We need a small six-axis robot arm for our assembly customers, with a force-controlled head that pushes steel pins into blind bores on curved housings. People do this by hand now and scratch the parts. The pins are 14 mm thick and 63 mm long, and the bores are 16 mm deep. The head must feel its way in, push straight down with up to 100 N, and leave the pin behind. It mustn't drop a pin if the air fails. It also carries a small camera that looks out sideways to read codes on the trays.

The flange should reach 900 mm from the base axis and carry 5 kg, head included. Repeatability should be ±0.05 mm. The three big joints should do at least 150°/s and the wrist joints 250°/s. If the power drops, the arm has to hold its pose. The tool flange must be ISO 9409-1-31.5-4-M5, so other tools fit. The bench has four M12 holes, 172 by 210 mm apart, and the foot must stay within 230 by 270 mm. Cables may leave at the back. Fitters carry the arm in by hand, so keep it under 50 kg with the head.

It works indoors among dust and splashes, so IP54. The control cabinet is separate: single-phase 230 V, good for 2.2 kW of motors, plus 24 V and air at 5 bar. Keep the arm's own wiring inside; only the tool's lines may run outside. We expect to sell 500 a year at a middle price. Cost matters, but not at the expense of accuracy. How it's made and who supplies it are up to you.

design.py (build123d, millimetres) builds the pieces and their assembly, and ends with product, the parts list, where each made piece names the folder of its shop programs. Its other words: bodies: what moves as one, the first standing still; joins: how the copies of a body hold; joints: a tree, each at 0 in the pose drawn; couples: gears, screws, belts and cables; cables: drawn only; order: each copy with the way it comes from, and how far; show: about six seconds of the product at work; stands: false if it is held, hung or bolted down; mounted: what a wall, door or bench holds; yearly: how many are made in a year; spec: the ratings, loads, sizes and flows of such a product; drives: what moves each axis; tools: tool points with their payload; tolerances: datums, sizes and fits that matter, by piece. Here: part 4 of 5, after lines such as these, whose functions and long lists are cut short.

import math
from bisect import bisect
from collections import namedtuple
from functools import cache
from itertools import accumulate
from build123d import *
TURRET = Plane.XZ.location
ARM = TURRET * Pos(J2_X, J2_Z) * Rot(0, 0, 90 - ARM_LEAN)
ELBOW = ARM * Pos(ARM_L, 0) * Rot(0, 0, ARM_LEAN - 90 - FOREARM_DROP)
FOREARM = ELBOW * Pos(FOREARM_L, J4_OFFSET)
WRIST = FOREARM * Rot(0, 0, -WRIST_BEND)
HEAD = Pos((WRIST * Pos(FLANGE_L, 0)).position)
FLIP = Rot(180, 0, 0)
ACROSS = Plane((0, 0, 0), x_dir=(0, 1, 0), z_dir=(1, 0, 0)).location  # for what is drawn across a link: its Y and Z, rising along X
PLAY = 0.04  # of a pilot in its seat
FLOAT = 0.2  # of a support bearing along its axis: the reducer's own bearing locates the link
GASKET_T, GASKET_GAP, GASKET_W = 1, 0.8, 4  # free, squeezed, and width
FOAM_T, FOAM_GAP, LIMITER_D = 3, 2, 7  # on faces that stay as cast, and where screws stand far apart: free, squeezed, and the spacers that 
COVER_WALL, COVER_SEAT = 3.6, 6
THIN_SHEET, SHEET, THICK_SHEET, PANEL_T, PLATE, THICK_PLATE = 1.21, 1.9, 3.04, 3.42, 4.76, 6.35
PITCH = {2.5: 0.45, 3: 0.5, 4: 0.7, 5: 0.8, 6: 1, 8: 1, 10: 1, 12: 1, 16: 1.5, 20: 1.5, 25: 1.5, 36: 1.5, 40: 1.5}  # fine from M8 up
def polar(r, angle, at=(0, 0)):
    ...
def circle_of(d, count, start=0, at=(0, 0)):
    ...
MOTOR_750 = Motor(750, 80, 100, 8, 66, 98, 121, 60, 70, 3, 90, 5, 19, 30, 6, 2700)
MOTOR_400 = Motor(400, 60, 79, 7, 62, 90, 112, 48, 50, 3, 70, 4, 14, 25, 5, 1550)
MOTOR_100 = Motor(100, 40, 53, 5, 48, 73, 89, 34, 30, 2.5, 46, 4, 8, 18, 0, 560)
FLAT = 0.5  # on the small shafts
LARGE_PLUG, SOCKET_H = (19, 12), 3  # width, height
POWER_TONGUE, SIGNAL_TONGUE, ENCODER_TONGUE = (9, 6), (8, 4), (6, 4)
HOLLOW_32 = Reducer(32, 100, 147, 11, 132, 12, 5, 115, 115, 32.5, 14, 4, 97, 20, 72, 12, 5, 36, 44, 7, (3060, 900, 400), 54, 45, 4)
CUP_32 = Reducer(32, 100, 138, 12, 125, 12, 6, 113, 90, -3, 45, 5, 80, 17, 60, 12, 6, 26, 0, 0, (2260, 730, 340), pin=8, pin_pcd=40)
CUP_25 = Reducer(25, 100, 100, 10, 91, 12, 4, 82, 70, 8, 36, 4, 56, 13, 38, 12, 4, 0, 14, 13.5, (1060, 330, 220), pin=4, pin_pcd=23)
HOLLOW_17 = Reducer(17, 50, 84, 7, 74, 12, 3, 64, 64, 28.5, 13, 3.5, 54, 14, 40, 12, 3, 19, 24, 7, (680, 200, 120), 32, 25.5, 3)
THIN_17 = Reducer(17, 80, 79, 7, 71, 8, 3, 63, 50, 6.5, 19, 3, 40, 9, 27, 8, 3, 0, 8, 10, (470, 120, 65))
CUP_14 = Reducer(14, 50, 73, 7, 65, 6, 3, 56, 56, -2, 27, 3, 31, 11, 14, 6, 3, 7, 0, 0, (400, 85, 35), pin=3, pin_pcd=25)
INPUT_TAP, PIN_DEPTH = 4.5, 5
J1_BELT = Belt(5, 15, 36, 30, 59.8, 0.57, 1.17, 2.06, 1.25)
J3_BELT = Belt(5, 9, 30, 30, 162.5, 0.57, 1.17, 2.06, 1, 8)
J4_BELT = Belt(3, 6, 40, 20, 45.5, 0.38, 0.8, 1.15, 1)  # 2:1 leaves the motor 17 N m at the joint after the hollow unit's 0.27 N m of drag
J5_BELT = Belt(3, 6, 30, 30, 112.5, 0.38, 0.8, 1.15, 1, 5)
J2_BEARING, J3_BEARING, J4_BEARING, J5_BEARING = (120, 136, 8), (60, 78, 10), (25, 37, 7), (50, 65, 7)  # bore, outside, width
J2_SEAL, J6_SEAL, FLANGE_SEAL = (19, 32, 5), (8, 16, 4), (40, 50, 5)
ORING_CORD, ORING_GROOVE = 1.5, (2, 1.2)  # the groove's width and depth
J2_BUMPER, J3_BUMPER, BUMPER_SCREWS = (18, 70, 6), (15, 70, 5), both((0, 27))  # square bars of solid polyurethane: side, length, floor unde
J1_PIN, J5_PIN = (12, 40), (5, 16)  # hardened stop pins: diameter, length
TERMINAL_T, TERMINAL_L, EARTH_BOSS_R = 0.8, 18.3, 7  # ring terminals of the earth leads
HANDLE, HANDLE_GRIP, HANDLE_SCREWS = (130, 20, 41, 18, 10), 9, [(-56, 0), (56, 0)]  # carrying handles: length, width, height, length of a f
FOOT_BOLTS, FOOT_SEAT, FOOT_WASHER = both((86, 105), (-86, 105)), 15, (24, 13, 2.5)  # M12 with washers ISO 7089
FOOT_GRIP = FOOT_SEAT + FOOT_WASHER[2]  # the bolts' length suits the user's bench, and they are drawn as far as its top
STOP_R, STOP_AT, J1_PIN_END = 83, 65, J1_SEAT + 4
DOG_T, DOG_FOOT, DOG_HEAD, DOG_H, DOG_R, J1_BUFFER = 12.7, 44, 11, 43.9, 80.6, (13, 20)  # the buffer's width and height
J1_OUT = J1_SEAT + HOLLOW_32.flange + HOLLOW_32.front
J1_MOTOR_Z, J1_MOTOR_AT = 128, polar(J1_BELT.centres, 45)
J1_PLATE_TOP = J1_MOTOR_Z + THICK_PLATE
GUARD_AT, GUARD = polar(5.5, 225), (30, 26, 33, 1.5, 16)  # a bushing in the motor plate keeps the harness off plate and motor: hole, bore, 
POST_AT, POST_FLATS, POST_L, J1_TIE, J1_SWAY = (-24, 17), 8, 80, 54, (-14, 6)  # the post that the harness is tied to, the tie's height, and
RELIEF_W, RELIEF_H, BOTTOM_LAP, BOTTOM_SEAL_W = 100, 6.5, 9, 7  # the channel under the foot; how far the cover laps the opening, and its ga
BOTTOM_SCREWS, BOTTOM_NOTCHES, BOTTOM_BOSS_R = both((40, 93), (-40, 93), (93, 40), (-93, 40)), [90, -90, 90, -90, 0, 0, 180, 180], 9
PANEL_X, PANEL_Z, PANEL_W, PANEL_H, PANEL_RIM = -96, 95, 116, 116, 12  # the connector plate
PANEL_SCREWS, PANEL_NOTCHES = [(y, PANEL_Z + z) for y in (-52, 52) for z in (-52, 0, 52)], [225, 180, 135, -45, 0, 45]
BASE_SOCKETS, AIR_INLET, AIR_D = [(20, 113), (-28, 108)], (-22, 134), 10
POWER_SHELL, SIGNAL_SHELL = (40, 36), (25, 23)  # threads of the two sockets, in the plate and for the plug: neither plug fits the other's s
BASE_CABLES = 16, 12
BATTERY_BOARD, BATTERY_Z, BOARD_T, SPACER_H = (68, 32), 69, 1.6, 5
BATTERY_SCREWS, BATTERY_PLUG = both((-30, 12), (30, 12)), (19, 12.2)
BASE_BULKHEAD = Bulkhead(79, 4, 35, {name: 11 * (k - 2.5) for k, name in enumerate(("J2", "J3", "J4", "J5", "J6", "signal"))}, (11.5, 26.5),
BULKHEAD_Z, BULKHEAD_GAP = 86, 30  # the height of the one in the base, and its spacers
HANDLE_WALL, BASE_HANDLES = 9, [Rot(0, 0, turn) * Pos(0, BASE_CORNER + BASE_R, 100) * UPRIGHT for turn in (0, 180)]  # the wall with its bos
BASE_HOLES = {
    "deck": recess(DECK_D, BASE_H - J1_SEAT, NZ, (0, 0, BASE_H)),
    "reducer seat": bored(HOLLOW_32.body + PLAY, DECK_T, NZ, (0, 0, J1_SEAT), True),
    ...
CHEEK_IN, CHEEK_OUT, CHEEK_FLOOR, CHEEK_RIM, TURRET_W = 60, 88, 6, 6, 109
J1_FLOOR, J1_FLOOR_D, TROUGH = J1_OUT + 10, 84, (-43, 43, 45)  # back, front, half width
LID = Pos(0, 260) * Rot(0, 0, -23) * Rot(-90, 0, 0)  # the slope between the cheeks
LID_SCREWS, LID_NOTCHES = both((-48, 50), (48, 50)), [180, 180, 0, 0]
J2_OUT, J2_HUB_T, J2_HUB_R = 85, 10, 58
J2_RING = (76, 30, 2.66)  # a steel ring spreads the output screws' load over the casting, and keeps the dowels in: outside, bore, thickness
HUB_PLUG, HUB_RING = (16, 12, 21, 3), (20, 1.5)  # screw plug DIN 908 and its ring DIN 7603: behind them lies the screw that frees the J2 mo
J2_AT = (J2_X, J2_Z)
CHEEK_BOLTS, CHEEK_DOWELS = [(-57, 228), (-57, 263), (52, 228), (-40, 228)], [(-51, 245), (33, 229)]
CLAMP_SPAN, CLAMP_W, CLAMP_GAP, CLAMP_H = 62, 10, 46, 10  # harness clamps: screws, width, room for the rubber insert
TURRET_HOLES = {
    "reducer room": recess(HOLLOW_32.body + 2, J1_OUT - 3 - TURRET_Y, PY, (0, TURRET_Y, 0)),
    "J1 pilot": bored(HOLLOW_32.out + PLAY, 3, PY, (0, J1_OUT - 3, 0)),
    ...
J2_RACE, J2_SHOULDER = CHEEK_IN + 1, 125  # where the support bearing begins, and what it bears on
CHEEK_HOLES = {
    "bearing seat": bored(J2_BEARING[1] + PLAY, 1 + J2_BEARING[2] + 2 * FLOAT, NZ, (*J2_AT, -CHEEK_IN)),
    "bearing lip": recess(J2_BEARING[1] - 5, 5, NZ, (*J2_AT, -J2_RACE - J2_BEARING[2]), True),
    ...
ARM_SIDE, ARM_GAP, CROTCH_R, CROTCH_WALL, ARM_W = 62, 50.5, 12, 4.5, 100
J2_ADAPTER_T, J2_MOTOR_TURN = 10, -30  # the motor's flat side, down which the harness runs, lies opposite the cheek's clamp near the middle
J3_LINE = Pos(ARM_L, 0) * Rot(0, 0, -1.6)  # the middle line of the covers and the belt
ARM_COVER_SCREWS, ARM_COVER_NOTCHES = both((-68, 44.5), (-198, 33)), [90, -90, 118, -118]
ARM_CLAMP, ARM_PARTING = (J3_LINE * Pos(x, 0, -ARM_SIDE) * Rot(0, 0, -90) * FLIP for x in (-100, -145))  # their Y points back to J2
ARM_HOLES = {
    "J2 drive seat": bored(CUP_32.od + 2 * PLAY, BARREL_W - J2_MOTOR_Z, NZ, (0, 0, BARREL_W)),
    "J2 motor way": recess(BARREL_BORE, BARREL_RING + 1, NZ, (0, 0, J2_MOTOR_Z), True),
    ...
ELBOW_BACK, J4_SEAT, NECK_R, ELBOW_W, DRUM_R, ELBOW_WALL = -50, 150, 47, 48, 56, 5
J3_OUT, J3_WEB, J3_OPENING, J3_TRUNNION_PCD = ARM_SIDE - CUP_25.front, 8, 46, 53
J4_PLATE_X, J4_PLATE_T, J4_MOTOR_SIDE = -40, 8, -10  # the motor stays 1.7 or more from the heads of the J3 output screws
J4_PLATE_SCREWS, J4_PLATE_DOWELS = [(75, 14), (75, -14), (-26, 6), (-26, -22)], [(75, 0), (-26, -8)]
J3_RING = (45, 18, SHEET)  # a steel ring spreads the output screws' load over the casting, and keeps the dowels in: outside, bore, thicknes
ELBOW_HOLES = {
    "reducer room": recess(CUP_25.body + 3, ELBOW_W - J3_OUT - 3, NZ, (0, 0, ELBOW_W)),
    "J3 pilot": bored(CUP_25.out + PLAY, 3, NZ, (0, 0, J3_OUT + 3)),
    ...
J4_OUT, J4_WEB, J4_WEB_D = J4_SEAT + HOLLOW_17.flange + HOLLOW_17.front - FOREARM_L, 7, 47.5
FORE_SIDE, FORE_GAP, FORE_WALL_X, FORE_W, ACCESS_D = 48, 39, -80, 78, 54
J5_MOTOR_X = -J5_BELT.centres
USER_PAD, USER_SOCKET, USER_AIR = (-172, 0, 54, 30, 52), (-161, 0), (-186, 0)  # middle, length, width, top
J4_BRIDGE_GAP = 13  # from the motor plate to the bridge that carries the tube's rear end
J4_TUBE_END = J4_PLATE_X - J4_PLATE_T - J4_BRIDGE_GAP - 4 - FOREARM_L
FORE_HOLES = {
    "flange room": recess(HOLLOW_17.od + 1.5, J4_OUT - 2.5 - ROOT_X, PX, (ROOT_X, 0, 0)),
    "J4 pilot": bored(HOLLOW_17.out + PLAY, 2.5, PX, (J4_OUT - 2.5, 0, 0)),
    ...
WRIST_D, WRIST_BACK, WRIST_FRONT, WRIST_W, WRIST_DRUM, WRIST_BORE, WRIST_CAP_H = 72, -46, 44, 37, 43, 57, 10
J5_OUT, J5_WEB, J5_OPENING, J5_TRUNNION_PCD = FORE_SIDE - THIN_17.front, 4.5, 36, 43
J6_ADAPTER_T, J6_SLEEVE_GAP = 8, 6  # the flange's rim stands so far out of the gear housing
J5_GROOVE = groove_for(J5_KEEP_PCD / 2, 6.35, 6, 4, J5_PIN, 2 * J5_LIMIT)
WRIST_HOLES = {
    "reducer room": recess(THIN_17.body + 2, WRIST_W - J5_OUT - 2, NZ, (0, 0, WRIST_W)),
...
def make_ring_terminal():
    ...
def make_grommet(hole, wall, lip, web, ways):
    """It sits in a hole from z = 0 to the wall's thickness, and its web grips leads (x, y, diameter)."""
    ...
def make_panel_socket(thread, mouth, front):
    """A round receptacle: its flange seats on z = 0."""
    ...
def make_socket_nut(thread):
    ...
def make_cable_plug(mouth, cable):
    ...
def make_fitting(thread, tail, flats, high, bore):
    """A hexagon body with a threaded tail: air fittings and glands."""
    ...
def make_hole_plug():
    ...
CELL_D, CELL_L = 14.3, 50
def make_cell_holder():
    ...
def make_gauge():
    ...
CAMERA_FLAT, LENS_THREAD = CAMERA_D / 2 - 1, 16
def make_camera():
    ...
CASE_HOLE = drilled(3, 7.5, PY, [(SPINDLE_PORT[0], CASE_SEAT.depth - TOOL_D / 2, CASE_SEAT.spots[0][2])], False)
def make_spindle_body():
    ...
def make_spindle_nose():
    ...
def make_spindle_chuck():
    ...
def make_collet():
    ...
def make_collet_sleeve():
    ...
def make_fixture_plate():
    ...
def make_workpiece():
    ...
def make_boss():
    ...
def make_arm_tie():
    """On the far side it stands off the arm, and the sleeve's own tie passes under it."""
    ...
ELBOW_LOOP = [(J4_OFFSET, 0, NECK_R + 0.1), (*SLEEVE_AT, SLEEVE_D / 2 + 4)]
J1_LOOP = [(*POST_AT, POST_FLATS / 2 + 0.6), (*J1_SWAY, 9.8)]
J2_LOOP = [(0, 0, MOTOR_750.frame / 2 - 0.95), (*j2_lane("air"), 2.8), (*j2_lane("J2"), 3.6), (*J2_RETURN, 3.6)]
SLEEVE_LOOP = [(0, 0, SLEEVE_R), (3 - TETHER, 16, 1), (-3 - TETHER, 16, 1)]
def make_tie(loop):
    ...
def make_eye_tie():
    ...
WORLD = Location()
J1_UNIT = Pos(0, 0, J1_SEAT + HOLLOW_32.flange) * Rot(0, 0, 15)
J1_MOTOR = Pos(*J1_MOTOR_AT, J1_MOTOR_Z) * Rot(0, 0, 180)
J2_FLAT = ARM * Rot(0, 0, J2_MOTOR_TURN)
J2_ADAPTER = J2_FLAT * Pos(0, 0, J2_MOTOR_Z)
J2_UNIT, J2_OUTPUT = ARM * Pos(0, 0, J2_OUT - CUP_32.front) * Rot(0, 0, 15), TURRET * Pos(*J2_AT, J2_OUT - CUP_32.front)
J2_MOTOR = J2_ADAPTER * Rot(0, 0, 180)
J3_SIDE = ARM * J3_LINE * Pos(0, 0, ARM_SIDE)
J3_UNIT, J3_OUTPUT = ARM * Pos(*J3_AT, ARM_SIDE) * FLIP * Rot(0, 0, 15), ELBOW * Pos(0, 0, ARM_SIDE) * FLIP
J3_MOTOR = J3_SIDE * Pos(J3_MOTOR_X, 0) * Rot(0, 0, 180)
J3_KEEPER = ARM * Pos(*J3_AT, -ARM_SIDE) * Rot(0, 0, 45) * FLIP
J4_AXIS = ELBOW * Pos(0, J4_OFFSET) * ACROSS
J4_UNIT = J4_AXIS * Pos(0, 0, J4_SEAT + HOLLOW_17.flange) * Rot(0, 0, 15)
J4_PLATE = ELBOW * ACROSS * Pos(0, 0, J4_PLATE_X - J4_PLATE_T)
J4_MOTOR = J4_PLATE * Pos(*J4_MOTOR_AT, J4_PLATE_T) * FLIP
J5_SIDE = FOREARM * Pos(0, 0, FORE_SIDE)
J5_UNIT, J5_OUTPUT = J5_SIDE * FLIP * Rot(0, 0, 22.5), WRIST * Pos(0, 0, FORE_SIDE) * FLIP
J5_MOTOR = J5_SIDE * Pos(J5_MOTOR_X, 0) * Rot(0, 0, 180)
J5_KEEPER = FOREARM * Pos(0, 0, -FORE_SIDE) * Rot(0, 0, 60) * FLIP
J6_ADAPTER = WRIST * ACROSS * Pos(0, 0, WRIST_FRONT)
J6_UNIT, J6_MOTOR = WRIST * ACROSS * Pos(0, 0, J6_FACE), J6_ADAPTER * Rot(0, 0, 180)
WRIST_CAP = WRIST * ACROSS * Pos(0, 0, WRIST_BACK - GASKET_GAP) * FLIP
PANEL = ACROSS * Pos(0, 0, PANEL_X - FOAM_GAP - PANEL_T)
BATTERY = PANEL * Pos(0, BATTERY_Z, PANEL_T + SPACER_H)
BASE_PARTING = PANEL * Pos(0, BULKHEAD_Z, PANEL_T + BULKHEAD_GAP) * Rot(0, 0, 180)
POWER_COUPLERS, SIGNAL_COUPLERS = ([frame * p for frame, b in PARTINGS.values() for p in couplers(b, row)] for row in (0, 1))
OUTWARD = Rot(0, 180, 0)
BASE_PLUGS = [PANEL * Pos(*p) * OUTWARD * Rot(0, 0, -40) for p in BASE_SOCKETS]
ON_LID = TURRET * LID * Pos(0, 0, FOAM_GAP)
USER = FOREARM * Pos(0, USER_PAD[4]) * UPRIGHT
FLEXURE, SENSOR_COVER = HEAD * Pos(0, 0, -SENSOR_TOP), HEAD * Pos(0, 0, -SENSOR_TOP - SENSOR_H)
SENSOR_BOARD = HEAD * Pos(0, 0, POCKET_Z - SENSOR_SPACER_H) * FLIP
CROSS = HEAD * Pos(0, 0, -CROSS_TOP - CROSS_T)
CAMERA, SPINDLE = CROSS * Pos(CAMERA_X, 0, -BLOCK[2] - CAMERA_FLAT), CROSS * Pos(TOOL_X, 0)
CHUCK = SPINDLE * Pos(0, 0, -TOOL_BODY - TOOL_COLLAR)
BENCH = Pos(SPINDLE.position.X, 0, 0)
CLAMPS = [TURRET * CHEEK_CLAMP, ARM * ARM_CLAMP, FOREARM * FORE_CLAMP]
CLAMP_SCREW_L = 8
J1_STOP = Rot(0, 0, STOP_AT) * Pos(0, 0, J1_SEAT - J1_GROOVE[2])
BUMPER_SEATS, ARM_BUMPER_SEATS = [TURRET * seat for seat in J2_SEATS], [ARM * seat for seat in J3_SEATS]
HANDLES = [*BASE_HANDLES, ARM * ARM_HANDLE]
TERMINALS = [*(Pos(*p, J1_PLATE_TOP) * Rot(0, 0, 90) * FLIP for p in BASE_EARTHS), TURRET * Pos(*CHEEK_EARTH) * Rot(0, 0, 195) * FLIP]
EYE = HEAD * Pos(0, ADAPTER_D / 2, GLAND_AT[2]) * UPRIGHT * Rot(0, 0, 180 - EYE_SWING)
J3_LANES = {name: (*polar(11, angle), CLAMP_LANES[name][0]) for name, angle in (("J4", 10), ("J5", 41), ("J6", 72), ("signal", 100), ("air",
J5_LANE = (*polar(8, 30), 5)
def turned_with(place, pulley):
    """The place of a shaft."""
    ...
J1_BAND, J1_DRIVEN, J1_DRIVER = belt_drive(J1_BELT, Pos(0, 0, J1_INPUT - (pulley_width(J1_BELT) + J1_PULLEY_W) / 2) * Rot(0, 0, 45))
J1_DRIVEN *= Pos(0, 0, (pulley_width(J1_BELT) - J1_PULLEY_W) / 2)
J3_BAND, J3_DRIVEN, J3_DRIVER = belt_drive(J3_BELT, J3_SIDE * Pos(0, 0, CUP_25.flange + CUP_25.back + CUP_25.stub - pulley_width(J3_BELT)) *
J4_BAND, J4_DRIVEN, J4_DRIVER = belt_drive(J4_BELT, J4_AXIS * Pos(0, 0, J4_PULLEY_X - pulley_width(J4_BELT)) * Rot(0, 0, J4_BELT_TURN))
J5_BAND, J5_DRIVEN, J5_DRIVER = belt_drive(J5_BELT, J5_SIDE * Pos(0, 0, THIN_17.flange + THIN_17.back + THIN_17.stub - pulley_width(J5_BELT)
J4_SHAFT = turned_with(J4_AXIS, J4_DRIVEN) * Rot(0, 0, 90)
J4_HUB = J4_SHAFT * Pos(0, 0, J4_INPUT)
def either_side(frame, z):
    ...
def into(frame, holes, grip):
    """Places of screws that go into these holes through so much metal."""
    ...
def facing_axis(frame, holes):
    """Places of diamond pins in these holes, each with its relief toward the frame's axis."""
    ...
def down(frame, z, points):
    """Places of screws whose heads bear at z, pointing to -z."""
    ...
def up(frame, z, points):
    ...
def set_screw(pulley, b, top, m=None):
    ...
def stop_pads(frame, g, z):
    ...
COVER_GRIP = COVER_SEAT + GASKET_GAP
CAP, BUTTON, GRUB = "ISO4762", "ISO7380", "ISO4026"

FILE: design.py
# Cap screws are of class 12.9, button heads 10.9, and those of the covers stainless. All but the earth screws get thread locker, which also seals tapped holes that run through
SCREWS = {  # standard, thread, length, body, places
    "J1 flange screw": (CAP, 5, 20, "base", into(WORLD, BASE_HOLES["reducer screws"], HOLLOW_32.flange)),
    "J1 pulley screw": (BUTTON, 4, 20, "J1 input", up(J1_DRIVEN, 0, circle_of(HOLLOW_32.end_pcd, 6))),
    "J1 motor screw": (CAP, 5, 14, "base", up(WORLD, J1_MOTOR_Z - MOTOR_750.flange, J1_CORNERS)),
    "J1 plate screw": (CAP, 5, 16, "base", into(WORLD, BASE_HOLES["motor plate screws"], THICK_PLATE)),
    "J1 motor set screw": (GRUB, 3, 4, "J1 rotor", set_screw(J1_DRIVER, J1_BELT, shaft_top(MOTOR_750), MOTOR_750)),
    "Base earth screw": (BUTTON, 4, 6, "base", into(WORLD, BASE_HOLES["earth screws"], TERMINAL_T)),
    "Bottom screw": (BUTTON, 4, 10, "base", into(WORLD, BASE_HOLES["bottom screws"], SHEET + FOAM_GAP)),
    "Panel screw": (BUTTON, 4, 10, "base", into(WORLD, BASE_HOLES["panel screws"], PANEL_T + FOAM_GAP)),
    "Battery board screw": (CAP, 3, 10, "base", down(BATTERY, BOARD_T, BATTERY_SCREWS)),
    "Base bulkhead screw": (CAP, 4, 35, "base", into(PANEL, PANEL_HOLES["bulkhead screws"], BULKHEAD_GAP + THIN_SHEET)),
    "Base handle screw": (CAP, 5, 16, "base", [p for seat in BASE_HANDLES for p in down(seat, HANDLE_GRIP, HANDLE_SCREWS)]),
    "J1 output screw": (CAP, 5, 16, "turret", down(WORLD, J1_FLOOR, circle_of(HOLLOW_32.out_pcd, 12, 15))),
    "Lid screw": (BUTTON, 4, 12, "turret", down(ON_LID, PLATE, LID_SCREWS)),
    "J2 bumper screw": (CAP, 4, 14, "turret", [p for seat in BUMPER_SEATS for p in down(seat, J2_BUMPER[2], BUMPER_SCREWS)]),
    "J2 output screw": (CAP, 6, 22, "turret", into(TURRET, TURRET_HOLES["J2 screws"], J2_RING[2])),
    "Cheek bolt": (CAP, 6, 18, "turret", into(TURRET, TURRET_HOLES["cheek bolts"], 9)),
    "Turret earth screw": (BUTTON, 4, 6, "turret", into(TURRET, CHEEK_HOLES["earth screw"], TERMINAL_T)),
    "Cheek clamp screw": (BUTTON, 3, CLAMP_SCREW_L, "turret", down(CLAMPS[0], THIN_SHEET, circle_of(CLAMP_SPAN, 2))),
    "Near turret cover screw": (CAP, 4, 14, "turret", into(TURRET, TURRET_HOLES["cover screws"], COVER_GRIP)),
    "Far turret cover screw": (CAP, 4, 14, "turret", into(TURRET, CHEEK_HOLES["cover screws"], COVER_GRIP)),
    "J2 motor screw": (CAP, 5, 14, "upper arm", into(J2_ADAPTER, J2_ADAPTER_HOLES["motor screws"], MOTOR_750.flange)),
    "J2 shaft screw": (CAP, 6, 16, "J2 rotor", down(J2_MOTOR, MOTOR_750.reach + 3, [(0, 0)])),
    "J2 flange screw": (CAP, 6, 35, "upper arm", into(ARM, ARM_HOLES["J2 screws"], CUP_32.flange + J2_ADAPTER_T)),
    "J3 flange screw": (CAP, 4, 20, "upper arm", into(ARM, ARM_HOLES["J3 reducer screws"], CUP_25.flange)),
    "J3 motor screw": (CAP, 4, 12, "upper arm", up(J3_SIDE, -MOTOR_400.flange, J3_CORNERS)),
    "J3 plate screw": (CAP, 4, 12, "upper arm", into(ARM, ARM_HOLES["motor plate screws"], PLATE)),
    "J3 motor set screw": (GRUB, 3, 4, "J3 rotor", set_screw(J3_DRIVER, J3_BELT, shaft_top(MOTOR_400), MOTOR_400)),
    "J3 input set screw": (GRUB, 3, 4, "J3 input", set_screw(J3_DRIVEN, J3_BELT, shaft_top(MOTOR_400))),
    "J3 retainer screw": (BUTTON, 4, 10, "upper arm", into(ARM, ARM_HOLES["retainer screws"], THIN_SHEET)),
    "Arm clamp screw": (BUTTON, 3, 6, "upper arm", into(ARM, ARM_HOLES["clamp screws"], THIN_SHEET)),
    "Arm bulkhead screw": (BUTTON, 3, 6, "upper arm", into(ARM, ARM_HOLES["bulkhead screws"], THIN_SHEET)),
    "J3 bumper screw": (CAP, 4, 12, "upper arm", [p for seat in ARM_BUMPER_SEATS for p in down(seat, J3_BUMPER[2], BUMPER_SCREWS)]),
    "Near arm cover screw": (CAP, 4, 14, "upper arm", into(ARM, ARM_HOLES["near cover screws"], COVER_SEAT + FOAM_GAP)),
    "Far arm cover screw": (CAP, 4, 14, "upper arm", into(ARM, ARM_HOLES["far cover screws"], COVER_SEAT + FOAM_GAP)),
    "Arm handle screw": (CAP, 5, 16, "upper arm", down(HANDLES[2], HANDLE_GRIP, HANDLE_SCREWS)),
    "J3 output screw": (CAP, 4, 16, "elbow", up(ELBOW, J3_OUT - J3_WEB - J3_RING[2], circle_of(CUP_25.out_pcd, 12))),
    "J3 trunnion screw": (CAP, 3, 22, "elbow", into(ELBOW, ELBOW_HOLES["trunnion screws"], J3_REACH + 2)),
    "J4 hub screw": (CAP, 3, 10, "J4 input", up(J4_HUB, -J4_HUB_WEB, circle_of(HOLLOW_17.end_pcd, 6))),
    "J4 shaft set screw": (GRUB, 4, 4, "J4 input", [p for h in J4_HUB_TAPS for p in into(J4_HUB, h, 4 - h.depth - PLAY / 2)]),
    "J4 flange screw": (CAP, 3, 14, "elbow", into(ELBOW, ELBOW_HOLES["J4 reducer screws"], HOLLOW_17.flange)),
    "J4 motor screw": (BUTTON, 4, 12, "elbow", up(J4_PLATE, 0, J4_MOTOR_SCREWS)),
    "J4 plate screw": (BUTTON, 4, 16, "elbow", into(ELBOW, ELBOW_HOLES["plate screws"], J4_PLATE_T)[2:]),
    "J4 bridge screw": (BUTTON, 4, 30, "elbow", into(ELBOW, ELBOW_HOLES["plate screws"], J4_PLATE_T + J4_BRIDGE_GAP + SHEET)[:2]),
    "J4 motor set screw": (GRUB, 3, 4, "J4 rotor", set_screw(J4_DRIVER, J4_BELT, shaft_top(MOTOR_100), MOTOR_100)),
    "J4 input set screw": (GRUB, 3, 4, "J4 input", set_screw(J4_DRIVEN, J4_BELT, (J4_PULLEY_BORE - PLAY) / 2)),
    "Elbow cap screw": (CAP, 4, 12, "elbow", into(ELBOW, ELBOW_HOLES["cap screws"], COVER_GRIP)),
    "J4 output screw": (CAP, 3, 10, "forearm", down(FOREARM * ACROSS, J4_OUT + J4_WEB, circle_of(HOLLOW_17.out_pcd, 12, 15))),
    "J5 flange screw": (CAP, 3, 14, "forearm", into(FOREARM, FORE_HOLES["J5 reducer screws"], THIN_17.flange)),
    "J5 motor screw": (BUTTON, 4, 8, "forearm", down(J5_SIDE, THICK_SHEET, motor_screws(MOTOR_100, (J5_MOTOR_X, 0)))),
    "J5 plate screw": (CAP, 3, 10, "forearm", into(FOREARM, FORE_HOLES["motor plate screws"], THICK_SHEET)),
    "J5 motor set screw": (GRUB, 3, 4, "J5 rotor", set_screw(J5_DRIVER, J5_BELT, shaft_top(MOTOR_100), MOTOR_100)),
    "J5 input set screw": (GRUB, 3, 4, "J5 input", set_screw(J5_DRIVEN, J5_BELT, shaft_top(MOTOR_100))),
    "J5 retainer screw": (BUTTON, 3, 8, "forearm", into(FOREARM, FORE_HOLES["retainer screws"], THIN_SHEET)),
    "Forearm clamp screw": (BUTTON, 3, CLAMP_SCREW_L, "forearm", into(FOREARM, FORE_HOLES["clamp screws"], THIN_SHEET)),
    "Near forearm cover screw": (CAP, 3, 12, "forearm", into(FOREARM, FORE_HOLES["near cover screws"], COVER_GRIP)),
    "Far forearm cover screw": (CAP, 3, 12, "forearm", into(FOREARM, FORE_HOLES["far cover screws"], COVER_GRIP)),
    "J5 output screw": (CAP, 3, 10, "wrist", up(WRIST, J5_OUT - J5_WEB, circle_of(THIN_17.out_pcd, 8))),
    "J5 trunnion screw": (CAP, 3, 18, "wrist", into(WRIST, WRIST_HOLES["trunnion screws"], J5_REACH + 2)),
    "J6 motor screw": (CAP, 4, 10, "wrist", down(J6_ADAPTER, J6_MOTOR_GRIP, J6_MOTOR_SCREWS)),
    "J6 shaft screw": (CAP, 3, 8, "J6 rotor", down(J6_MOTOR, MOTOR_100.reach + 3, [(0, 0)])),
    "J6 housing screw": (CAP, 3, 40, "wrist", down(J6_UNIT, SLEEVE_GRIP, circle_of(CUP_14.pcd, 6))),
    "Wrist cap screw": (CAP, 3, 12, "wrist", into(WRIST, WRIST_HOLES["cap screws"], COVER_GRIP)),
    "J6 output screw": (CAP, 3, 8, "head", into(HEAD, FLANGE_HOLES["output screws"], 0)),
    "Adapter screw": (CAP, 5, 14, "head", into(HEAD, FLANGE_HOLES["tool screws"], ADAPTER_GRIP)),
    "Sensor screw": (CAP, 4, 16, "head", into(HEAD, ADAPTER_HOLES["sensor screws"], SENSOR_GRIP)),
    "Head tie screw": (CAP, 5, 10, "head", into(HEAD, SENSOR_BASE_HOLES["tie screw"], EYE_T)),
    "Sensor board screw": (CAP, 2.5, 8, "head", into(HEAD, SENSOR_BASE_HOLES["board screws"], SENSOR_SPACER_H + BOARD_T)),
    "Flexure screw": (CAP, 3, 25, "head", into(HEAD, SENSOR_BASE_HOLES["flexure screws"], FLEXURE_GRIP)),
    "Sensor cover screw": (CAP, 4, 16, "head", into(FLEXURE, FLEXURE_HOLES["hub screws"], SENSOR_COVER_GRIP)),
    "Cross plate screw": (CAP, 6, 14, "head", into(SENSOR_COVER, SENSOR_COVER_HOLES["tool screws"], CROSS_GRIP)),
    "Spindle screw": (CAP, 4, 16, "head", down(CROSS, CROSS_GRIP, TOOL_SPOTS)),
    "Spindle cover screw": (BUTTON, 3, 6, "head", into(SPINDLE, CASE_HOLE, 0)),
    "Camera screw": (CAP, 4, 35, "head", down(CROSS, CROSS_GRIP, CAMERA_SPOTS)),
}
LIMITERS = {"panel": down(PANEL, PANEL_T, PANEL_SCREWS), "bottom": down(WORLD, RELIEF_H - FOAM_GAP, BOTTOM_SCREWS), "lid": down(ON_LID, -FOAM_GAP, LID_SCREWS),
            **{side: down(frame, 0, ARM_COVER_SCREWS) for side, frame in zip(("near", "far"), either_side(ARM * J3_LINE, ARM_SIDE))}}
GAUGES = [FLEXURE * Rot(0, 0, 90 * k) * Pos((HUB_D / 2 + BEAM_END) / 2, 0, HUB_H - SENSOR_H) for k in range(4)]
MOTORS = [(MOTOR_750, J1_MOTOR), (MOTOR_750, J2_MOTOR), (MOTOR_400, J3_MOTOR), (MOTOR_100, J4_MOTOR), (MOTOR_100, J5_MOTOR), (MOTOR_100, J6_MOTOR)]


def screws(name):
    standard, m, length, _, places = SCREWS[name]
    return [place * make_screw(standard, m, length) for place in places]


def motors(m, make):
    return [place * make(m) for motor, place in MOTORS if motor is m]


if __name__ == "__main__":
    arm_cover, forearm_cover, clamp, bumper = make_arm_cover(), make_forearm_cover(), make_harness_clamp(), make_bumper(*J2_BUMPER)
    turret_gasket, arm_gasket, forearm_gasket, gauge = make_turret_gasket(), make_arm_gasket(), make_forearm_gasket(), make_gauge()
    dowel_4, dowel_5, dowel_6, air_fitting = make_dowel(4, 14), make_dowel(5, 14), make_dowel(6, 16), make_fitting(AIR_D, 12, 13, 20, 2.5)
    dowel_3, insert, j1_buffer, handle = make_diamond_pin(), make_clamp_insert(), make_j1_buffer(), make_handle()
    foot_washer, foot_bolt = ring(*FOOT_WASHER[:2], 0, FOOT_WASHER[2]), make_screw(CAP, 12, FOOT_GRIP)
    spacer_3, spacer_2, limiter, terminal = ring(6, 3.2, 0, SPACER_H), ring(5, 2.7, 0, SENSOR_SPACER_H), ring(LIMITER_D, 4.3, 0, FOAM_GAP), make_ring_terminal()
    j3_bumper, j5_pad, small_plug, key = make_bumper(*J3_BUMPER), make_stop_pad(J5_GROOVE), make_small_motor_plug(), make_key()
    power_socket, signal_socket, power_plug, signal_plug = (make(tongue) for make in (make_coupler_socket, make_coupler_plug) for tongue in (POWER_TONGUE, SIGNAL_TONGUE))
    j2_race, j3_race, j4_race = ARM * Pos(0, 0, -J2_RACE - J2_BEARING[2]), ELBOW * Pos(0, 0, FLOAT - ARM_SIDE), J4_AXIS * Pos(0, 0, J4_SHOULDER - J4_BEARING[2])
    j5_race, squeeze, foam_squeeze = WRIST * Pos(0, 0, FLOAT - FORE_SIDE), (GASKET_T - GASKET_GAP) / 2, (FOAM_T - FOAM_GAP) / 2
    assembly = Compound(children=[
        WORLD * make_base(),  # Base-1
        *[p * foot_washer for p in down(WORLD, FOOT_SEAT, FOOT_BOLTS)],  # Foot washer
        *[p * foot_bolt for p in down(WORLD, FOOT_GRIP, FOOT_BOLTS)],  # Foot bolt
        Pos(0, 0, RELIEF_H - FOAM_GAP - SHEET) * make_bottom_cover(),  # Bottom cover-1
        Pos(0, 0, RELIEF_H - FOAM_T + foam_squeeze) * make_bottom_gasket(),  # Bottom gasket-1
        PANEL * make_connector_plate(),  # Connector plate-1
        ACROSS * Pos(0, 0, PANEL_X - FOAM_T + foam_squeeze) * make_panel_gasket(),  # Panel gasket-1
        *[p * limiter for places in LIMITERS.values() for p in places],  # Gasket spacer
        *[p * terminal for p in TERMINALS],  # Earth terminal
        PANEL * Pos(*BASE_SOCKETS[0]) * OUTWARD * make_panel_socket(*POWER_SHELL, 14),  # Base socket-1
        PANEL * Pos(*BASE_SOCKETS[1]) * OUTWARD * make_panel_socket(*SIGNAL_SHELL, 14),  # Signal socket-1
        PANEL * Pos(*BASE_SOCKETS[0], PANEL_T) * make_socket_nut(POWER_SHELL[0]),  # Socket nut-1
        PANEL * Pos(*BASE_SOCKETS[1], PANEL_T) * make_socket_nut(SIGNAL_SHELL[0]),  # Signal nut-1
        BASE_PLUGS[0] * make_cable_plug(POWER_SHELL[1], BASE_CABLES[0]),  # Cable plug-1
        BASE_PLUGS[1] * make_cable_plug(SIGNAL_SHELL[1], BASE_CABLES[1]),  # Signal plug-1
        PANEL * Pos(*AIR_INLET) * OUTWARD * air_fitting,  # Air fitting-1
        BATTERY * make_battery_board(),  # Battery board-1
        *[BATTERY * Pos(*p, -SPACER_H) * spacer_3 for p in BATTERY_SCREWS],  # Battery board spacer
        BATTERY * Pos(0, 0, BOARD_T) * make_cell_holder(),  # Cell holder-1
        BATTERY * Pos(0, 0, BOARD_T + 8.5) * ACROSS * ring(CELL_D, 0, -CELL_L / 2, CELL_L / 2),  # Encoder cell-1
        *[p * ring(8, 4.3, -BULKHEAD_GAP, 0) for p in down(BASE_PARTING, 0, circle_of(BASE_BULKHEAD.span, 2))],  # Bulkhead spacer
        BASE_PARTING * make_base_bulkhead(),  # Base bulkhead-1
        *motors(MOTOR_750, make_motor_stator),  # Large motor stator
        *motors(MOTOR_750, make_motor_brake),  # Large motor brake
        *motors(MOTOR_750, make_motor_encoder),  # Large motor encoder
        *[p * make_motor_rotor(MOTOR_750) for p in (turned_with(J1_MOTOR, J1_DRIVER), J2_MOTOR)],  # Large motor rotor
        *motors(MOTOR_400, make_motor_stator),  # Medium motor stator

        *motors(MOTOR_400, make_motor_brake),  # Medium motor brake
        *motors(MOTOR_400, make_motor_encoder),  # Medium motor encoder
        turned_with(J3_MOTOR, J3_DRIVER) * make_motor_rotor(MOTOR_400),  # Medium motor rotor-1
        *motors(MOTOR_100, make_motor_stator),  # Small motor stator
        *motors(MOTOR_100, make_motor_brake),  # Small motor brake
        *motors(MOTOR_100, make_motor_encoder),  # Small motor encoder
        *[p * make_motor_rotor(MOTOR_100) for p in (turned_with(J4_MOTOR, J4_DRIVER), turned_with(J5_MOTOR, J5_DRIVER), J6_MOTOR)],  # Small motor rotor
        *[p * plug_place(m) * make_motor_plug(*LARGE_PLUG) for m, p in MOTORS[:3]],  # Large motor plug
        *[p * plug_place(m) * small_plug for m, p in MOTORS[3:]],  # Small motor plug
        J1_UNIT * make_reducer_housing(HOLLOW_32),  # J1 reducer housing-1
        J1_UNIT * make_reducer_output(HOLLOW_32),  # J1 reducer output-1
        turned_with(J1_UNIT, J1_DRIVEN) * make_wave_generator(HOLLOW_32, MOTOR_750),  # J1 wave generator-1
        J1_DRIVEN * make_j1_hollow_pulley(),  # J1 hollow pulley-1
        J1_DRIVER * make_motor_pulley(J1_BELT, MOTOR_750),  # J1 motor pulley-1
        J1_BAND * make_belt(J1_BELT),  # J1 belt-1
        Pos(0, 0, J1_MOTOR_Z) * make_j1_motor_plate(),  # J1 motor plate-1
        Pos(*POST_AT, J1_MOTOR_Z) * make_harness_post(),  # Harness post-1
        Pos(0, 0, J1_TIE) * make_tie(J1_LOOP),  # J1 tie-1
        Pos(*GUARD_AT, J1_PLATE_TOP) * make_guard(),  # Harness guard-1
        Pos(*polar(-STOP_R, STOP_AT), J1_PIN_END) * make_dowel(*J1_PIN),  # J1 stop pin-1
        J1_STOP * ACROSS * Pos(0, 0, DOG_R - DOG_T / 2) * make_j1_stop_dog(),  # J1 stop dog-1
        *[p * j1_buffer for p in either_side(J1_STOP * Pos(0, 0, J1_BUFFER[1] / 2), 0)],  # J1 stop buffer
        Pos(0, 0, J1_OUT) * make_j1_guide_tube(),  # J1 guide tube-1
        TURRET * make_turret(),  # Turret-1
        TURRET * make_turret_cheek(),  # Turret cheek-1
        *[TURRET * Pos(*p, -CHEEK_IN - 8) * dowel_6 for p in CHEEK_DOWELS],  # Cheek dowel
        ON_LID * make_turret_lid(),  # Turret lid-1
        TURRET * LID * Pos(0, 0, -foam_squeeze) * make_lid_gasket(),  # Lid gasket-1
        *[p * bumper for p in BUMPER_SEATS],  # Bumper
        TURRET * Pos(*J2_AT, J2_OUT + J2_HUB_T) * make_j2_screw_ring(),  # J2 screw ring-1
        *[p * make_dowel(CUP_32.pin, 14) for p in down(TURRET, J2_OUT - PIN_DEPTH, circle_of(CUP_32.pin_pcd, 2, 90, J2_AT))],  # J2 output dowel
        TURRET * Pos(*J2_AT, J2_OUT + J2_HUB_T) * ring(HUB_RING[0], HUB_PLUG[0] + 0.2, 0, HUB_RING[1], 0.1),  # Hub plug ring-1
        TURRET * Pos(*J2_AT, J2_OUT + J2_HUB_T + HUB_RING[1]) * make_hub_plug(),  # Hub plug-1
        TURRET * Pos(0, 0, CHEEK_OUT + GASKET_GAP) * make_near_turret_cover(),  # Near turret cover-1
        TURRET * Pos(0, 0, -CHEEK_OUT - GASKET_GAP) * make_far_turret_cover(),  # Far turret cover-1
        *[TURRET * Pos(0, 0, z) * turret_gasket for z in (CHEEK_OUT - squeeze, squeeze - CHEEK_OUT - GASKET_T)],  # Turret gasket
        *[p * clamp for p in CLAMPS],  # Harness clamp
        *[p * insert for p in CLAMPS],  # Clamp insert
        ARM * ARM_PARTING * make_arm_bulkhead(),  # Arm bulkhead-1
        *[p * power_socket for p in POWER_COUPLERS],  # Power coupler socket
        *[p * power_plug for p in POWER_COUPLERS],  # Power coupler plug
        *[p * signal_socket for p in SIGNAL_COUPLERS],  # Signal coupler socket
        *[p * signal_plug for p in SIGNAL_COUPLERS],  # Signal coupler plug
        J2_UNIT * make_reducer_housing(CUP_32),  # J2 reducer housing-1
        J2_OUTPUT * make_reducer_output(CUP_32),  # J2 reducer output-1
        turned_with(J2_UNIT, J2_MOTOR) * make_wave_generator(CUP_32, MOTOR_750),  # J2 wave generator-1
        J2_ADAPTER * make_j2_motor_adapter(),  # J2 motor adapter-1
        J2_ADAPTER * Pos(0, 0, 3.5) * make_shaft_seal(J2_SEAL),  # J2 shaft seal-1
        J2_ADAPTER * Pos(0, 0, J2_ADAPTER_T + ORING_GROOVE[1] / 2) * make_o_ring(CUP_32.back_d),  # J2 O-ring-1
        j2_race * make_bearing_ring(J2_BEARING, True),  # J2 bearing outer ring-1
        j2_race * make_bearing_ring(J2_BEARING, False),  # J2 bearing inner ring-1
        ARM * make_upper_arm(),  # Upper arm-1
        *[p * arm_cover for p in either_side(ARM * J3_LINE, ARM_SIDE + FOAM_GAP)],  # Arm cover
        *[p * arm_gasket for p in either_side(ARM * J3_LINE, ARM_SIDE - foam_squeeze)],  # Arm gasket
        ARM * Pos(ARM_TIE, 0) * make_arm_tie(),  # Arm tie-1
        ARM * Pos(*ARM_SLEEVE_AT) * Rot(90, 0, 0) * make_tie(SLEEVE_LOOP),  # Sleeve tie-1
        J2_FLAT * Pos(0, 0, J2_TIE) * make_tie(J2_LOOP),  # J2 tie-1
        J3_UNIT * make_reducer_housing(CUP_25),  # J3 reducer housing-1
        J3_OUTPUT * make_reducer_output(CUP_25),  # J3 reducer output-1
        turned_with(J3_UNIT, J3_DRIVEN) * make_wave_generator(CUP_25, MOTOR_400),  # J3 wave generator-1
        J3_DRIVEN * make_input_pulley(J3_BELT, shaft_section(MOTOR_400, 0.01)),  # J3 input pulley-1
        J3_DRIVER * make_motor_pulley(J3_BELT, MOTOR_400),  # J3 pulley-1
        J3_BAND * make_belt(J3_BELT),  # J3 belt-1
        J3_SIDE * make_j3_motor_plate(),  # J3 motor plate-1
        ELBOW * Pos(0, 0, -ELBOW_W) * FLIP * make_j3_trunnion(),  # J3 trunnion-1
        j3_race * make_bearing_ring(J3_BEARING, True),  # J3 bearing outer ring-1
        j3_race * make_bearing_ring(J3_BEARING, False),  # J3 bearing inner ring-1
        J3_KEEPER * make_j3_bearing_retainer(),  # J3 bearing retainer-1
        *[p * j3_bumper for p in ARM_BUMPER_SEATS],  # J3 bumper
        *[p * handle for p in HANDLES],  # Handle
        ELBOW * Pos(0, 0, TRUNNION_PILOT - ELBOW_W) * FLIP * make_grommet(J3_OPENING - 8, J3_REACH + 2 + TRUNNION_PILOT, 0.8, (4, 10), [(x, -y, d) for x, y, d in J3_LANES.values()]),  # J3 grommet-1
        ELBOW * make_elbow_housing(),  # Elbow housing-1
        ELBOW * Pos(0, 0, J3_OUT - J3_WEB - J3_RING[2]) * make_j3_screw_ring(),  # J3 screw ring-1
        *[p * make_dowel(CUP_25.pin, 12) for p in down(ELBOW, J3_OUT + PIN_DEPTH - 12, circle_of(CUP_25.pin_pcd, 2, 90))],  # J3 output dowel
        ELBOW * make_elbow_cap(),  # Elbow cap-1
        ELBOW * ACROSS * Pos(0, 0, ELBOW_BACK - GASKET_T + squeeze) * make_elbow_gasket(),  # Elbow gasket-1
        ELBOW * ACROSS * Pos(0, 0, ELBOW_TIE) * make_tie(ELBOW_LOOP),  # Elbow tie-1
        J4_UNIT * make_reducer_housing(HOLLOW_17),  # J4 reducer housing-1
        J4_UNIT * make_reducer_output(HOLLOW_17),  # J4 reducer output-1
        turned_with(J4_UNIT, J4_SHAFT) * make_wave_generator(HOLLOW_17, MOTOR_100),  # J4 wave generator-1
        J4_HUB * make_j4_input_hub(),  # J4 input hub-1
        J4_SHAFT * make_j4_input_shaft(),  # J4 input shaft-1
        *[J4_SHAFT * p * key for p in J4_KEY_SEATS],  # J4 key
        j4_race * make_bearing_ring(J4_BEARING, True),  # J4 bearing outer ring-1
        j4_race * make_bearing_ring(J4_BEARING, False),  # J4 bearing inner ring-1
        J4_PLATE * make_j4_motor_plate(),  # J4 motor plate-1
        *[J4_PLATE * Pos(*p, 0.5) * dowel_4 for p in J4_PLATE_DOWELS],  # J4 plate dowel
        J4_DRIVEN * make_j4_hollow_pulley(),  # J4 hollow pulley-1
        J4_DRIVER * make_motor_pulley(J4_BELT, MOTOR_100),  # J4 motor pulley-1
        J4_BAND * make_belt(J4_BELT),  # J4 belt-1
        FOREARM * ACROSS * Pos(0, 0, J4_OUT) * make_j4_tube_bush(),  # J4 tube bush-1
        FOREARM * ACROSS * Pos(0, 0, J4_TUBE_END) * make_j4_guide_tube(),  # J4 guide tube-1
        FOREARM * ACROSS * Pos(0, 0, J4_OUT + J4_BUSH_L - J4_GROMMET[2]) * make_grommet(J4_GROMMET[0], J4_GROMMET[2], 0.5, (0, J4_GROMMET[2]), [(0, 0, J4_GROMMET[1])]),  # J4 grommet-1
        *[J4_PLATE * Pos(*p) * ring(8, 4.3, -J4_BRIDGE_GAP, 0) for p in J4_PLATE_SCREWS[:2]],  # Bridge spacer
        J4_PLATE * Pos(0, 0, -J4_BRIDGE_GAP - SHEET) * make_j4_tube_bridge(),  # J4 tube bridge-1
        FOREARM * make_forearm(),  # Forearm-1
        *[p * forearm_cover for p in either_side(FOREARM, FORE_SIDE + GASKET_GAP)],  # Forearm cover
        *[p * forearm_gasket for p in either_side(FOREARM, FORE_SIDE - squeeze)],  # Forearm gasket
        FOREARM * ACROSS * Pos(0, 0, FORE_WALL_X) * make_hole_plug(),  # Access plug-1
        USER * Pos(*USER_SOCKET) * make_panel_socket(16, 14, 24),  # User socket-1
        USER * Pos(*USER_AIR) * air_fitting,  # Air fitting-2
        ARM * ARM_PARTING * AIR_UNION * air_fitting,  # Air fitting-3
        ARM * ARM_PARTING * AIR_UNION * Pos(0, 0, -THIN_SHEET) * Rot(180, 0, 30) * make_socket_nut(AIR_D),  # Air nut-1
        J5_UNIT * make_reducer_housing(THIN_17),  # J5 reducer housing-1
        J5_OUTPUT * make_reducer_output(THIN_17),  # J5 reducer output-1
        turned_with(J5_UNIT, J5_DRIVEN) * make_wave_generator(THIN_17, MOTOR_100),  # J5 wave generator-1
        J5_DRIVEN * make_input_pulley(J5_BELT, shaft_section(MOTOR_100, 0.01)),  # J5 input pulley-1
        J5_DRIVER * make_motor_pulley(J5_BELT, MOTOR_100),  # J5 pulley-1
        J5_BAND * make_belt(J5_BELT),  # J5 belt-1
        J5_SIDE * make_j5_motor_plate(),  # J5 motor plate-1
        WRIST * Pos(0, 0, -WRIST_W) * FLIP * make_j5_trunnion(),  # J5 trunnion-1
        j5_race * make_bearing_ring(J5_BEARING, True),  # J5 bearing outer ring-1
        j5_race * make_bearing_ring(J5_BEARING, False),  # J5 bearing inner ring-1
        J5_KEEPER * make_j5_bearing_retainer(),  # J5 bearing retainer-1
        FOREARM * Pos(*FORE_HOLES["stop pin"].spots[0]) * make_dowel(*J5_PIN),  # J5 stop pin-1
        WRIST * Pos(0, 0, TRUNNION_PILOT - WRIST_W) * FLIP * make_grommet(J5_OPENING - 8, J5_REACH + 2 + TRUNNION_PILOT, 0.8, (5, 11), [(J5_LANE[0], -J5_LANE[1], J5_LANE[2])]),  # J5 grommet-1
        *[p * j5_pad for p in stop_pads(WRIST, J5_GROOVE, -WRIST_W)],  # J5 stop pad
        WRIST * make_wrist_body(),  # Wrist body-1
        WRIST_CAP * make_wrist_cap(),  # Wrist cap-1
        WRIST_CAP * Pos(0, 0, squeeze - GASKET_T) * make_wrist_gasket(),  # Wrist gasket-1
        J6_ADAPTER * make_j6_motor_adapter(),  # J6 motor adapter-1
        J6_ADAPTER * Pos(0, 0, 3) * make_shaft_seal(J6_SEAL),  # J6 shaft seal-1
        J6_ADAPTER * Pos(0, 0, J6_ADAPTER_T + ORING_GROOVE[1] / 2) * make_o_ring(CUP_14.back_d),  # J6 O-ring-1
        J6_UNIT * make_reducer_housing(CUP_14),  # J6 reducer housing-1
        J6_UNIT * make_reducer_output(CUP_14),  # J6 reducer output-1
        turned_with(J6_UNIT, J6_MOTOR) * make_wave_generator(CUP_14, MOTOR_100),  # J6 wave generator-1
        J6_UNIT * make_j6_gear_housing(),  # J6 gear housing-1
        J6_UNIT * Pos(0, 0, SLEEVE_L) * FLIP * make_shaft_seal(FLANGE_SEAL),  # Flange seal-1
        HEAD * make_tool_flange(),  # Tool flange-1
        HEAD * Pos(ISO_PCD / 2, 0, -8) * dowel_5,  # Head dowel-1
        *[p * dowel_3 for holes in (FLANGE_HOLES["output pins"], SENSOR_BASE_HOLES["ring pin"], ADAPTER_HOLES["sensor pin"]) for p in facing_axis(HEAD, holes)],  # Small dowel
        HEAD * make_sensor_adapter(),  # Sensor adapter-1
        HEAD * make_sensor_base(),  # Sensor base-1
        HEAD * Pos(*GLAND_AT) * ACROSS * make_fitting(8, 6, 10, 12, 3.6),  # Sensor gland-1
        EYE * make_eye_tie(),  # Head tie-1
        SENSOR_BOARD * make_sensor_board(),  # Sensor board-1
        *[SENSOR_BOARD * Pos(*p, -SENSOR_SPACER_H) * spacer_2 for p in SENSOR_BOARD_SCREWS],  # Sensor board spacer
        FLEXURE * make_sensor_flexure(),  # Sensor flexure-1
        *[p * gauge for p in GAUGES],  # Strain gauge
        *[p * dowel_4 for p in down(SENSOR_COVER, -7, HUB_PINS)],  # Hub dowel
        SENSOR_COVER * ring(SENSOR_D, SEAL_D - 0.2, -SEAL_LAP, SEAL_LAP, 0.1),  # Sensor seal-1
        SENSOR_COVER * Pos(TOOL_PCD / 2, 0, -SENSOR_COVER_H - 8) * dowel_6,  # Tool dowel-1
        SENSOR_COVER * make_sensor_cover(),  # Sensor cover-1
        CROSS * make_cross_plate(),  # Cross plate-1
        CROSS * Pos(CAMERA_X, 0, -BLOCK[2]) * make_camera_block(),  # Camera block-1
        CAMERA * make_camera(),  # Camera-1
        CAMERA * ACROSS * ring(CAMERA_D - 2, LENS_THREAD, CAMERA_L[0] - LENS_L, CAMERA_L[0], 1),  # Lens hood-1
        SPINDLE * make_spindle_body(),  # Spindle body-1
        SPINDLE * Pos(0, 0, -TOOL_BODY) * make_spindle_nose(),  # Spindle nose-1
        CHUCK * make_spindle_chuck(),  # Spindle chuck-1
        CHUCK * make_collet_sleeve(),  # Collet sleeve-1
        CHUCK * Pos(0, 0, COLLET_LIP - CHUCK_L) * make_collet(),  # Collet-1
        CHUCK * ring(PIN_D, 0, -CHUCK_L - PIN_L, PIN_GRIP - CHUCK_L, 2),  # Work pin-1
        BENCH * make_fixture_plate(),  # Fixture plate-1
        BENCH * make_workpiece(),  # Workpiece-1
        BENCH * make_boss(),  # Work boss-1
        *screws("J1 flange screw"),  # J1 flange screw
        *screws("J1 pulley screw"),  # J1 pulley screw
        *screws("J1 motor screw"),  # J1 motor screw
        *screws("J1 plate screw"),  # J1 plate screw
        *screws("J1 motor set screw"),  # J1 motor set screw
        *screws("Base earth screw"),  # Base earth screw
        *screws("Bottom screw"),  # Bottom screw
        *screws("Panel screw"),  # Panel screw
        *screws("Battery board screw"),  # Battery board screw
        *screws("Base bulkhead screw"),  # Base bulkhead screw
        *screws("Base handle screw"),  # Base handle screw
        *screws("J1 output screw"),  # J1 output screw
        *screws("Lid screw"),  # Lid screw
        *screws("J2 bumper screw"),  # J2 bumper screw
        *screws("J2 output screw"),  # J2 output screw
        *screws("Cheek bolt"),  # Cheek bolt
        *screws("Turret earth screw"),  # Turret earth screw
        *screws("Cheek clamp screw"),  # Cheek clamp screw
        *screws("Near turret cover screw"),  # Near turret cover screw
        *screws("Far turret cover screw"),  # Far turret cover screw
        *screws("J2 motor screw"),  # J2 motor screw
        *screws("J2 shaft screw"),  # J2 shaft screw
        *screws("J2 flange screw"),  # J2 flange screw
        *screws("J3 flange screw"),  # J3 flange screw
        *screws("J3 motor screw"),  # J3 motor screw
        *screws("J3 plate screw"),  # J3 plate screw
        *screws("J3 motor set screw"),  # J3 motor set screw
        *screws("J3 input set screw"),  # J3 input set screw
        *screws("J3 retainer screw"),  # J3 retainer screw
        *screws("Arm clamp screw"),  # Arm clamp screw
        *screws("Arm bulkhead screw"),  # Arm bulkhead screw
        *screws("J3 bumper screw"),  # J3 bumper screw
        *screws("Near arm cover screw"),  # Near arm cover screw
        *screws("Far arm cover screw"),  # Far arm cover screw
        *screws("Arm handle screw"),  # Arm handle screw
        *screws("J3 output screw"),  # J3 output screw
        *screws("J3 trunnion screw"),  # J3 trunnion screw
        *screws("J4 hub screw"),  # J4 hub screw
        *screws("J4 shaft set screw"),  # J4 shaft set screw
        *screws("J4 flange screw"),  # J4 flange screw
        *screws("J4 motor screw"),  # J4 motor screw
        *screws("J4 plate screw"),  # J4 plate screw
        *screws("J4 bridge screw"),  # J4 bridge screw
        *screws("J4 motor set screw"),  # J4 motor set screw
        *screws("J4 input set screw"),  # J4 input set screw
        *screws("Elbow cap screw"),  # Elbow cap screw
        *screws("J4 output screw"),  # J4 output screw
        *screws("J5 flange screw"),  # J5 flange screw
        *screws("J5 motor screw"),  # J5 motor screw
        *screws("J5 plate screw"),  # J5 plate screw
        *screws("J5 motor set screw"),  # J5 motor set screw
        *screws("J5 input set screw"),  # J5 input set screw
        *screws("J5 retainer screw"),  # J5 retainer screw
        *screws("Forearm clamp screw"),  # Forearm clamp screw
        *screws("Near forearm cover screw"),  # Near forearm cover screw
        *screws("Far forearm cover screw"),  # Far forearm cover screw
        *screws("J5 output screw"),  # J5 output screw
        *screws("J5 trunnion screw"),  # J5 trunnion screw
        *screws("J6 motor screw"),  # J6 motor screw
        *screws("J6 shaft screw"),  # J6 shaft screw
        *screws("J6 housing screw"),  # J6 housing screw
        *screws("Wrist cap screw"),  # Wrist cap screw
        *screws("J6 output screw"),  # J6 output screw
        *screws("Adapter screw"),  # Adapter screw
        *screws("Sensor screw"),  # Sensor screw
        *screws("Head tie screw"),  # Head tie screw
        *screws("Sensor board screw"),  # Sensor board screw
        *screws("Flexure screw"),  # Flexure screw
        *screws("Sensor cover screw"),  # Sensor cover screw
        *screws("Cross plate screw"),  # Cross plate screw
        *screws("Spindle screw"),  # Spindle screw
        *screws("Spindle cover screw"),  # Spindle cover screw
        *screws("Camera screw"),  # Camera screw
    ])


# ================================================================ the product
WHITE, BRIGHT, ZINC, BLACK, NATURAL = "#f1f1ee paint", "aluminium", "zinc steel", "black paint", "#e4e2da plastic"
CAST, ALLOY, MILD, HARD, NITRILE = "aluminium A356", "aluminium 6061-T6", "steel DC01", "hardened steel, 60 HRC", "rubber NBR"

# The foundry delivers the castings solution treated and aged to T6.
MADE = {  # material, finish
    **dict.fromkeys(["Base", "Turret", "Turret cheek", "Near turret cover", "Far turret cover", "Upper arm", "Arm cover", "Elbow housing", "Elbow cap", "Forearm", "Forearm cover", "Wrist body"], (CAST, WHITE)),
    **dict.fromkeys(["Turret lid", "Wrist cap"], (ALLOY, WHITE)),
    **dict.fromkeys(["J2 motor adapter", "J3 trunnion", "J5 trunnion", "J4 motor plate", "J6 motor adapter", "Cross plate", "Camera block", "Sensor adapter"], (ALLOY, BRIGHT)),
    **dict.fromkeys(["Bottom cover", "J3 bearing retainer", "J5 bearing retainer", "Harness clamp", "Connector plate", "J5 motor plate"], (MILD, ZINC)),
    **dict.fromkeys(["J1 motor plate", "J3 motor plate"], ("mild steel S235", ZINC)),
    **dict.fromkeys(["Turret gasket", "Forearm gasket", "Elbow gasket", "Wrist gasket"], (NITRILE, "#d2d2d0 plastic")),
    **dict.fromkeys(["Arm gasket", "Bottom gasket", "Panel gasket", "Lid gasket"], ("foam", "#d2d2d0 plastic")),  # the foam is closed-cell EPDM
    **dict.fromkeys(["Sensor flexure", "Sensor cover"], ("aluminium 7075-T6", "#8d8f92 anodised")),
    **dict.fromkeys(["Battery board", "Sensor board"], ("FR4", "green plastic")),
    **dict.fromkeys(["J1 guide tube", "J4 guide tube", "J4 tube bush"], ("acetal (POM)", "white plastic")),
    "J4 input shaft": ("steel C45", "blackened steel"),
    "J6 gear housing": (ALLOY, "#2b2b2d anodised"), "Tool flange": ("steel C45", "nickel"),
    "J4 input hub": (ALLOY, BRIGHT), "J4 tube bridge": (MILD, ZINC),
    "J1 stop dog": ("wear steel 450 HB", "blackened steel"), "J3 screw ring": ("spring steel", "blackened steel"),
    "J2 screw ring": ("spring steel", "blackened steel"), "Sensor base": (ALLOY, BRIGHT), "Base bulkhead": (MILD, ZINC), "Arm bulkhead": (MILD, ZINC),
}


def female(holes):
    return [{"male": False, "d": holes.d, "pitch": PITCH[holes.d], "from": list(p), "to": list(Vector(p) + Vector(holes.way) * holes.depth)} for p in holes.spots]


def thread(d, z0, z1, male=True):
    return {"male": male, "d": d, "pitch": PITCH.get(d, 1), "from": [0, 0, z0], "to": [0, 0, z1]}


def bought(name, finish, material, grams, threads=()):
    return {"bought": name, "finish": finish, "material": material, **({"grams": round(grams, 1)} if grams else {}), **({"threads": list(threads)} if threads else {})}


def motor_pieces(size, m):
    name = f"AC servomotor {m.watts} W 230 V, frame {m.frame}, with 24 V brake and 23-bit multiturn encoder"
    return {f"{size} motor stator": bought(name, BLACK, "steel", 0.5 * m.grams, () if m.key else female(stator_holes(m))),
            f"{size} motor rotor": bought(name, "steel", "steel", 0.2 * m.grams, female(rotor_hole(m))),
            f"{size} motor brake": bought(name, "dark grey paint", "steel", 0.22 * m.grams), f"{size} motor encoder": bought(name, "black plastic", "PBT-GF30", 0.08 * m.grams)}


def reducer_pieces(joint, u):
    name = f"strain wave reducer size {u.size}, {u.ratio}:1, {'hollow shaft' if u.bore and u.shaft else 'input shaft' if u.shaft else 'cup'} unit with crossed roller bearing"
    return {f"{joint} reducer housing": bought(name, "blackened steel", "steel", u.grams[0]), f"{joint} reducer output": bought(name, "steel", "steel", u.grams[1], female(output_holes(u))),
            f"{joint} wave generator": bought(name, "steel", "steel", u.grams[2], female(input_holes(u)) if u.end_d else ())}


def pulley_piece(b, bore, grams, m=None):
    name = f"timing pulley HTD {b.pitch}M, {b.motor_teeth if m else b.teeth} teeth, {'two flanges' if bool(m) != (b is J1_BELT) else 'no flanges'}, for a {b.width} mm belt, bore {bore}"
    if bore == HOLLOW_32.bore:
        return bought(f"{name}, with a {HOLLOW_32.end_d} H7 recess", BRIGHT, ALLOY, grams)
    return bought(name + ", with keyway" * (bore > 10), BRIGHT, ALLOY, grams, female(pulley_hole(b, m, bore - 2 * FLAT * (bore < 10), b.tooth)))


def bearing_pieces(joint, kind, size, grams):
    name = f"sealed ball bearing {kind}, {size[0]} x {size[1]} x {size[2]}"
    return {f"{joint} bearing {side} ring": bought(name, "steel", "bearing steel 100Cr6", share * grams) for side, share in (("outer", 0.6), ("inner", 0.4))}


def seal_piece(size):
    return bought(f"radial shaft seal {size[0]} x {size[1]} x {size[2]}", "black rubber", NITRILE, size[1] / 8)


REDUCERS = {"J1": HOLLOW_32, "J2": CUP_32, "J3": CUP_25, "J4": HOLLOW_17, "J5": THIN_17, "J6": CUP_14}
BELTS = {"J1": J1_BELT, "J3": J3_BELT, "J4": J4_BELT, "J5": J5_BELT}
MOTOR_OF = {"J1": ("Large", 1), "J2": ("Large", 2), "J3": ("Medium", 1), "J4": ("Small", 1), "J5": ("Small", 2), "J6": ("Small", 3)}
SPINDLE_NAME, CAMERA_NAME = "planetary gear motor 24 V 40 W, as a spindle with a collet clamp that a spring shuts and air at 5 bar opens", "machine vision camera 24 V 3 W with lens and hood"
PIECES = {
    **{name: {"folder": name.lower().replace(" ", "_"), "material": material, "finish": finish} for name, (material, finish) in MADE.items()},
    **{name: {"bought": f"{standard} M{m}x{length}", "finish": "stainless steel" if "cover" in name or "cap" in name else ZINC if "earth" in name else "blackened steel"}
       for name, (standard, m, length, _, _) in SCREWS.items()},
    **motor_pieces("Large", MOTOR_750), **motor_pieces("Medium", MOTOR_400), **motor_pieces("Small", MOTOR_100),
    **{name: piece for joint, u in REDUCERS.items() for name, piece in reducer_pieces(joint, u).items()},
    **{f"{joint} belt": bought(f"timing belt HTD {belt_teeth(b) * b.pitch}-{b.pitch}M-{b.width}", "black rubber", "rubber CR", 2 * b.width) for joint, b in BELTS.items()},
    **bearing_pieces("J2", "thin section", J2_BEARING, 150), **bearing_pieces("J3", "6812", J3_BEARING, 105), **bearing_pieces("J4", "6805", J4_BEARING, 22), **bearing_pieces("J5", "6810", J5_BEARING, 52),
    "J1 hollow pulley": pulley_piece(J1_BELT, HOLLOW_32.bore, 68), "J1 motor pulley": pulley_piece(J1_BELT, MOTOR_750.shaft, 65, MOTOR_750),
    "J3 input pulley": pulley_piece(J3_BELT, MOTOR_400.shaft, 44), "J3 pulley": pulley_piece(J3_BELT, MOTOR_400.shaft, 58, MOTOR_400),
    "J4 hollow pulley": pulley_piece(J4_BELT, J4_PULLEY_BORE, 13), "J4 motor pulley": pulley_piece(J4_BELT, MOTOR_100.shaft, 6, MOTOR_100),
    "J5 input pulley": pulley_piece(J5_BELT, MOTOR_100.shaft, 12), "J5 pulley": pulley_piece(J5_BELT, MOTOR_100.shaft, 15, MOTOR_100),
    "J2 shaft seal": seal_piece(J2_SEAL), "J6 shaft seal": seal_piece(J6_SEAL), "Flange seal": seal_piece(FLANGE_SEAL),
    "J2 O-ring": {"bought": f"ORING {CUP_32.back_d}x{ORING_CORD}", "material": NITRILE}, "J6 O-ring": {"bought": f"ORING {CUP_14.back_d}x{ORING_CORD}", "material": NITRILE},
    "Cheek dowel": {"bought": "ISO2338 6x16"}, "J4 plate dowel": {"bought": "ISO2338 4x14"}, "Head dowel": {"bought": "ISO2338 5x14"},
    "J2 output dowel": {"bought": "ISO2338 8x14"}, "J4 key": bought("parallel key DIN6885 A 3 x 3 x 8, steel C45", "steel", "steel", 0.5),
    "Hub dowel": {"bought": "ISO2338 4x14"}, "Tool dowel": {"bought": "ISO2338 6x16"},
    "J3 output dowel": {"bought": "ISO2338 4x12"},  # of class h8: it slides into web and output, so that no press bears on the reducer's bearing, and lies shut in under the screw ring
    "Small dowel": bought("diamond locating pin 3 x 8, shank 3 m6, head 2.97, hardened steel", "steel", HARD, 0.4),
    "Foot washer": {"bought": "ISO7089 M12", "finish": "blackened steel"}, "Foot bolt": bought("socket head screw M12, 8.8, as long as the bench needs", "blackened steel", "steel", 45, [{**thread(12, 0, -FOOT_GRIP), "pitch": 1.75}]),
    "Large motor plug": bought("keyed hybrid motor plug 250 V 15 A, for power, brake and encoder", "black plastic", "PBT-GF30", 14),
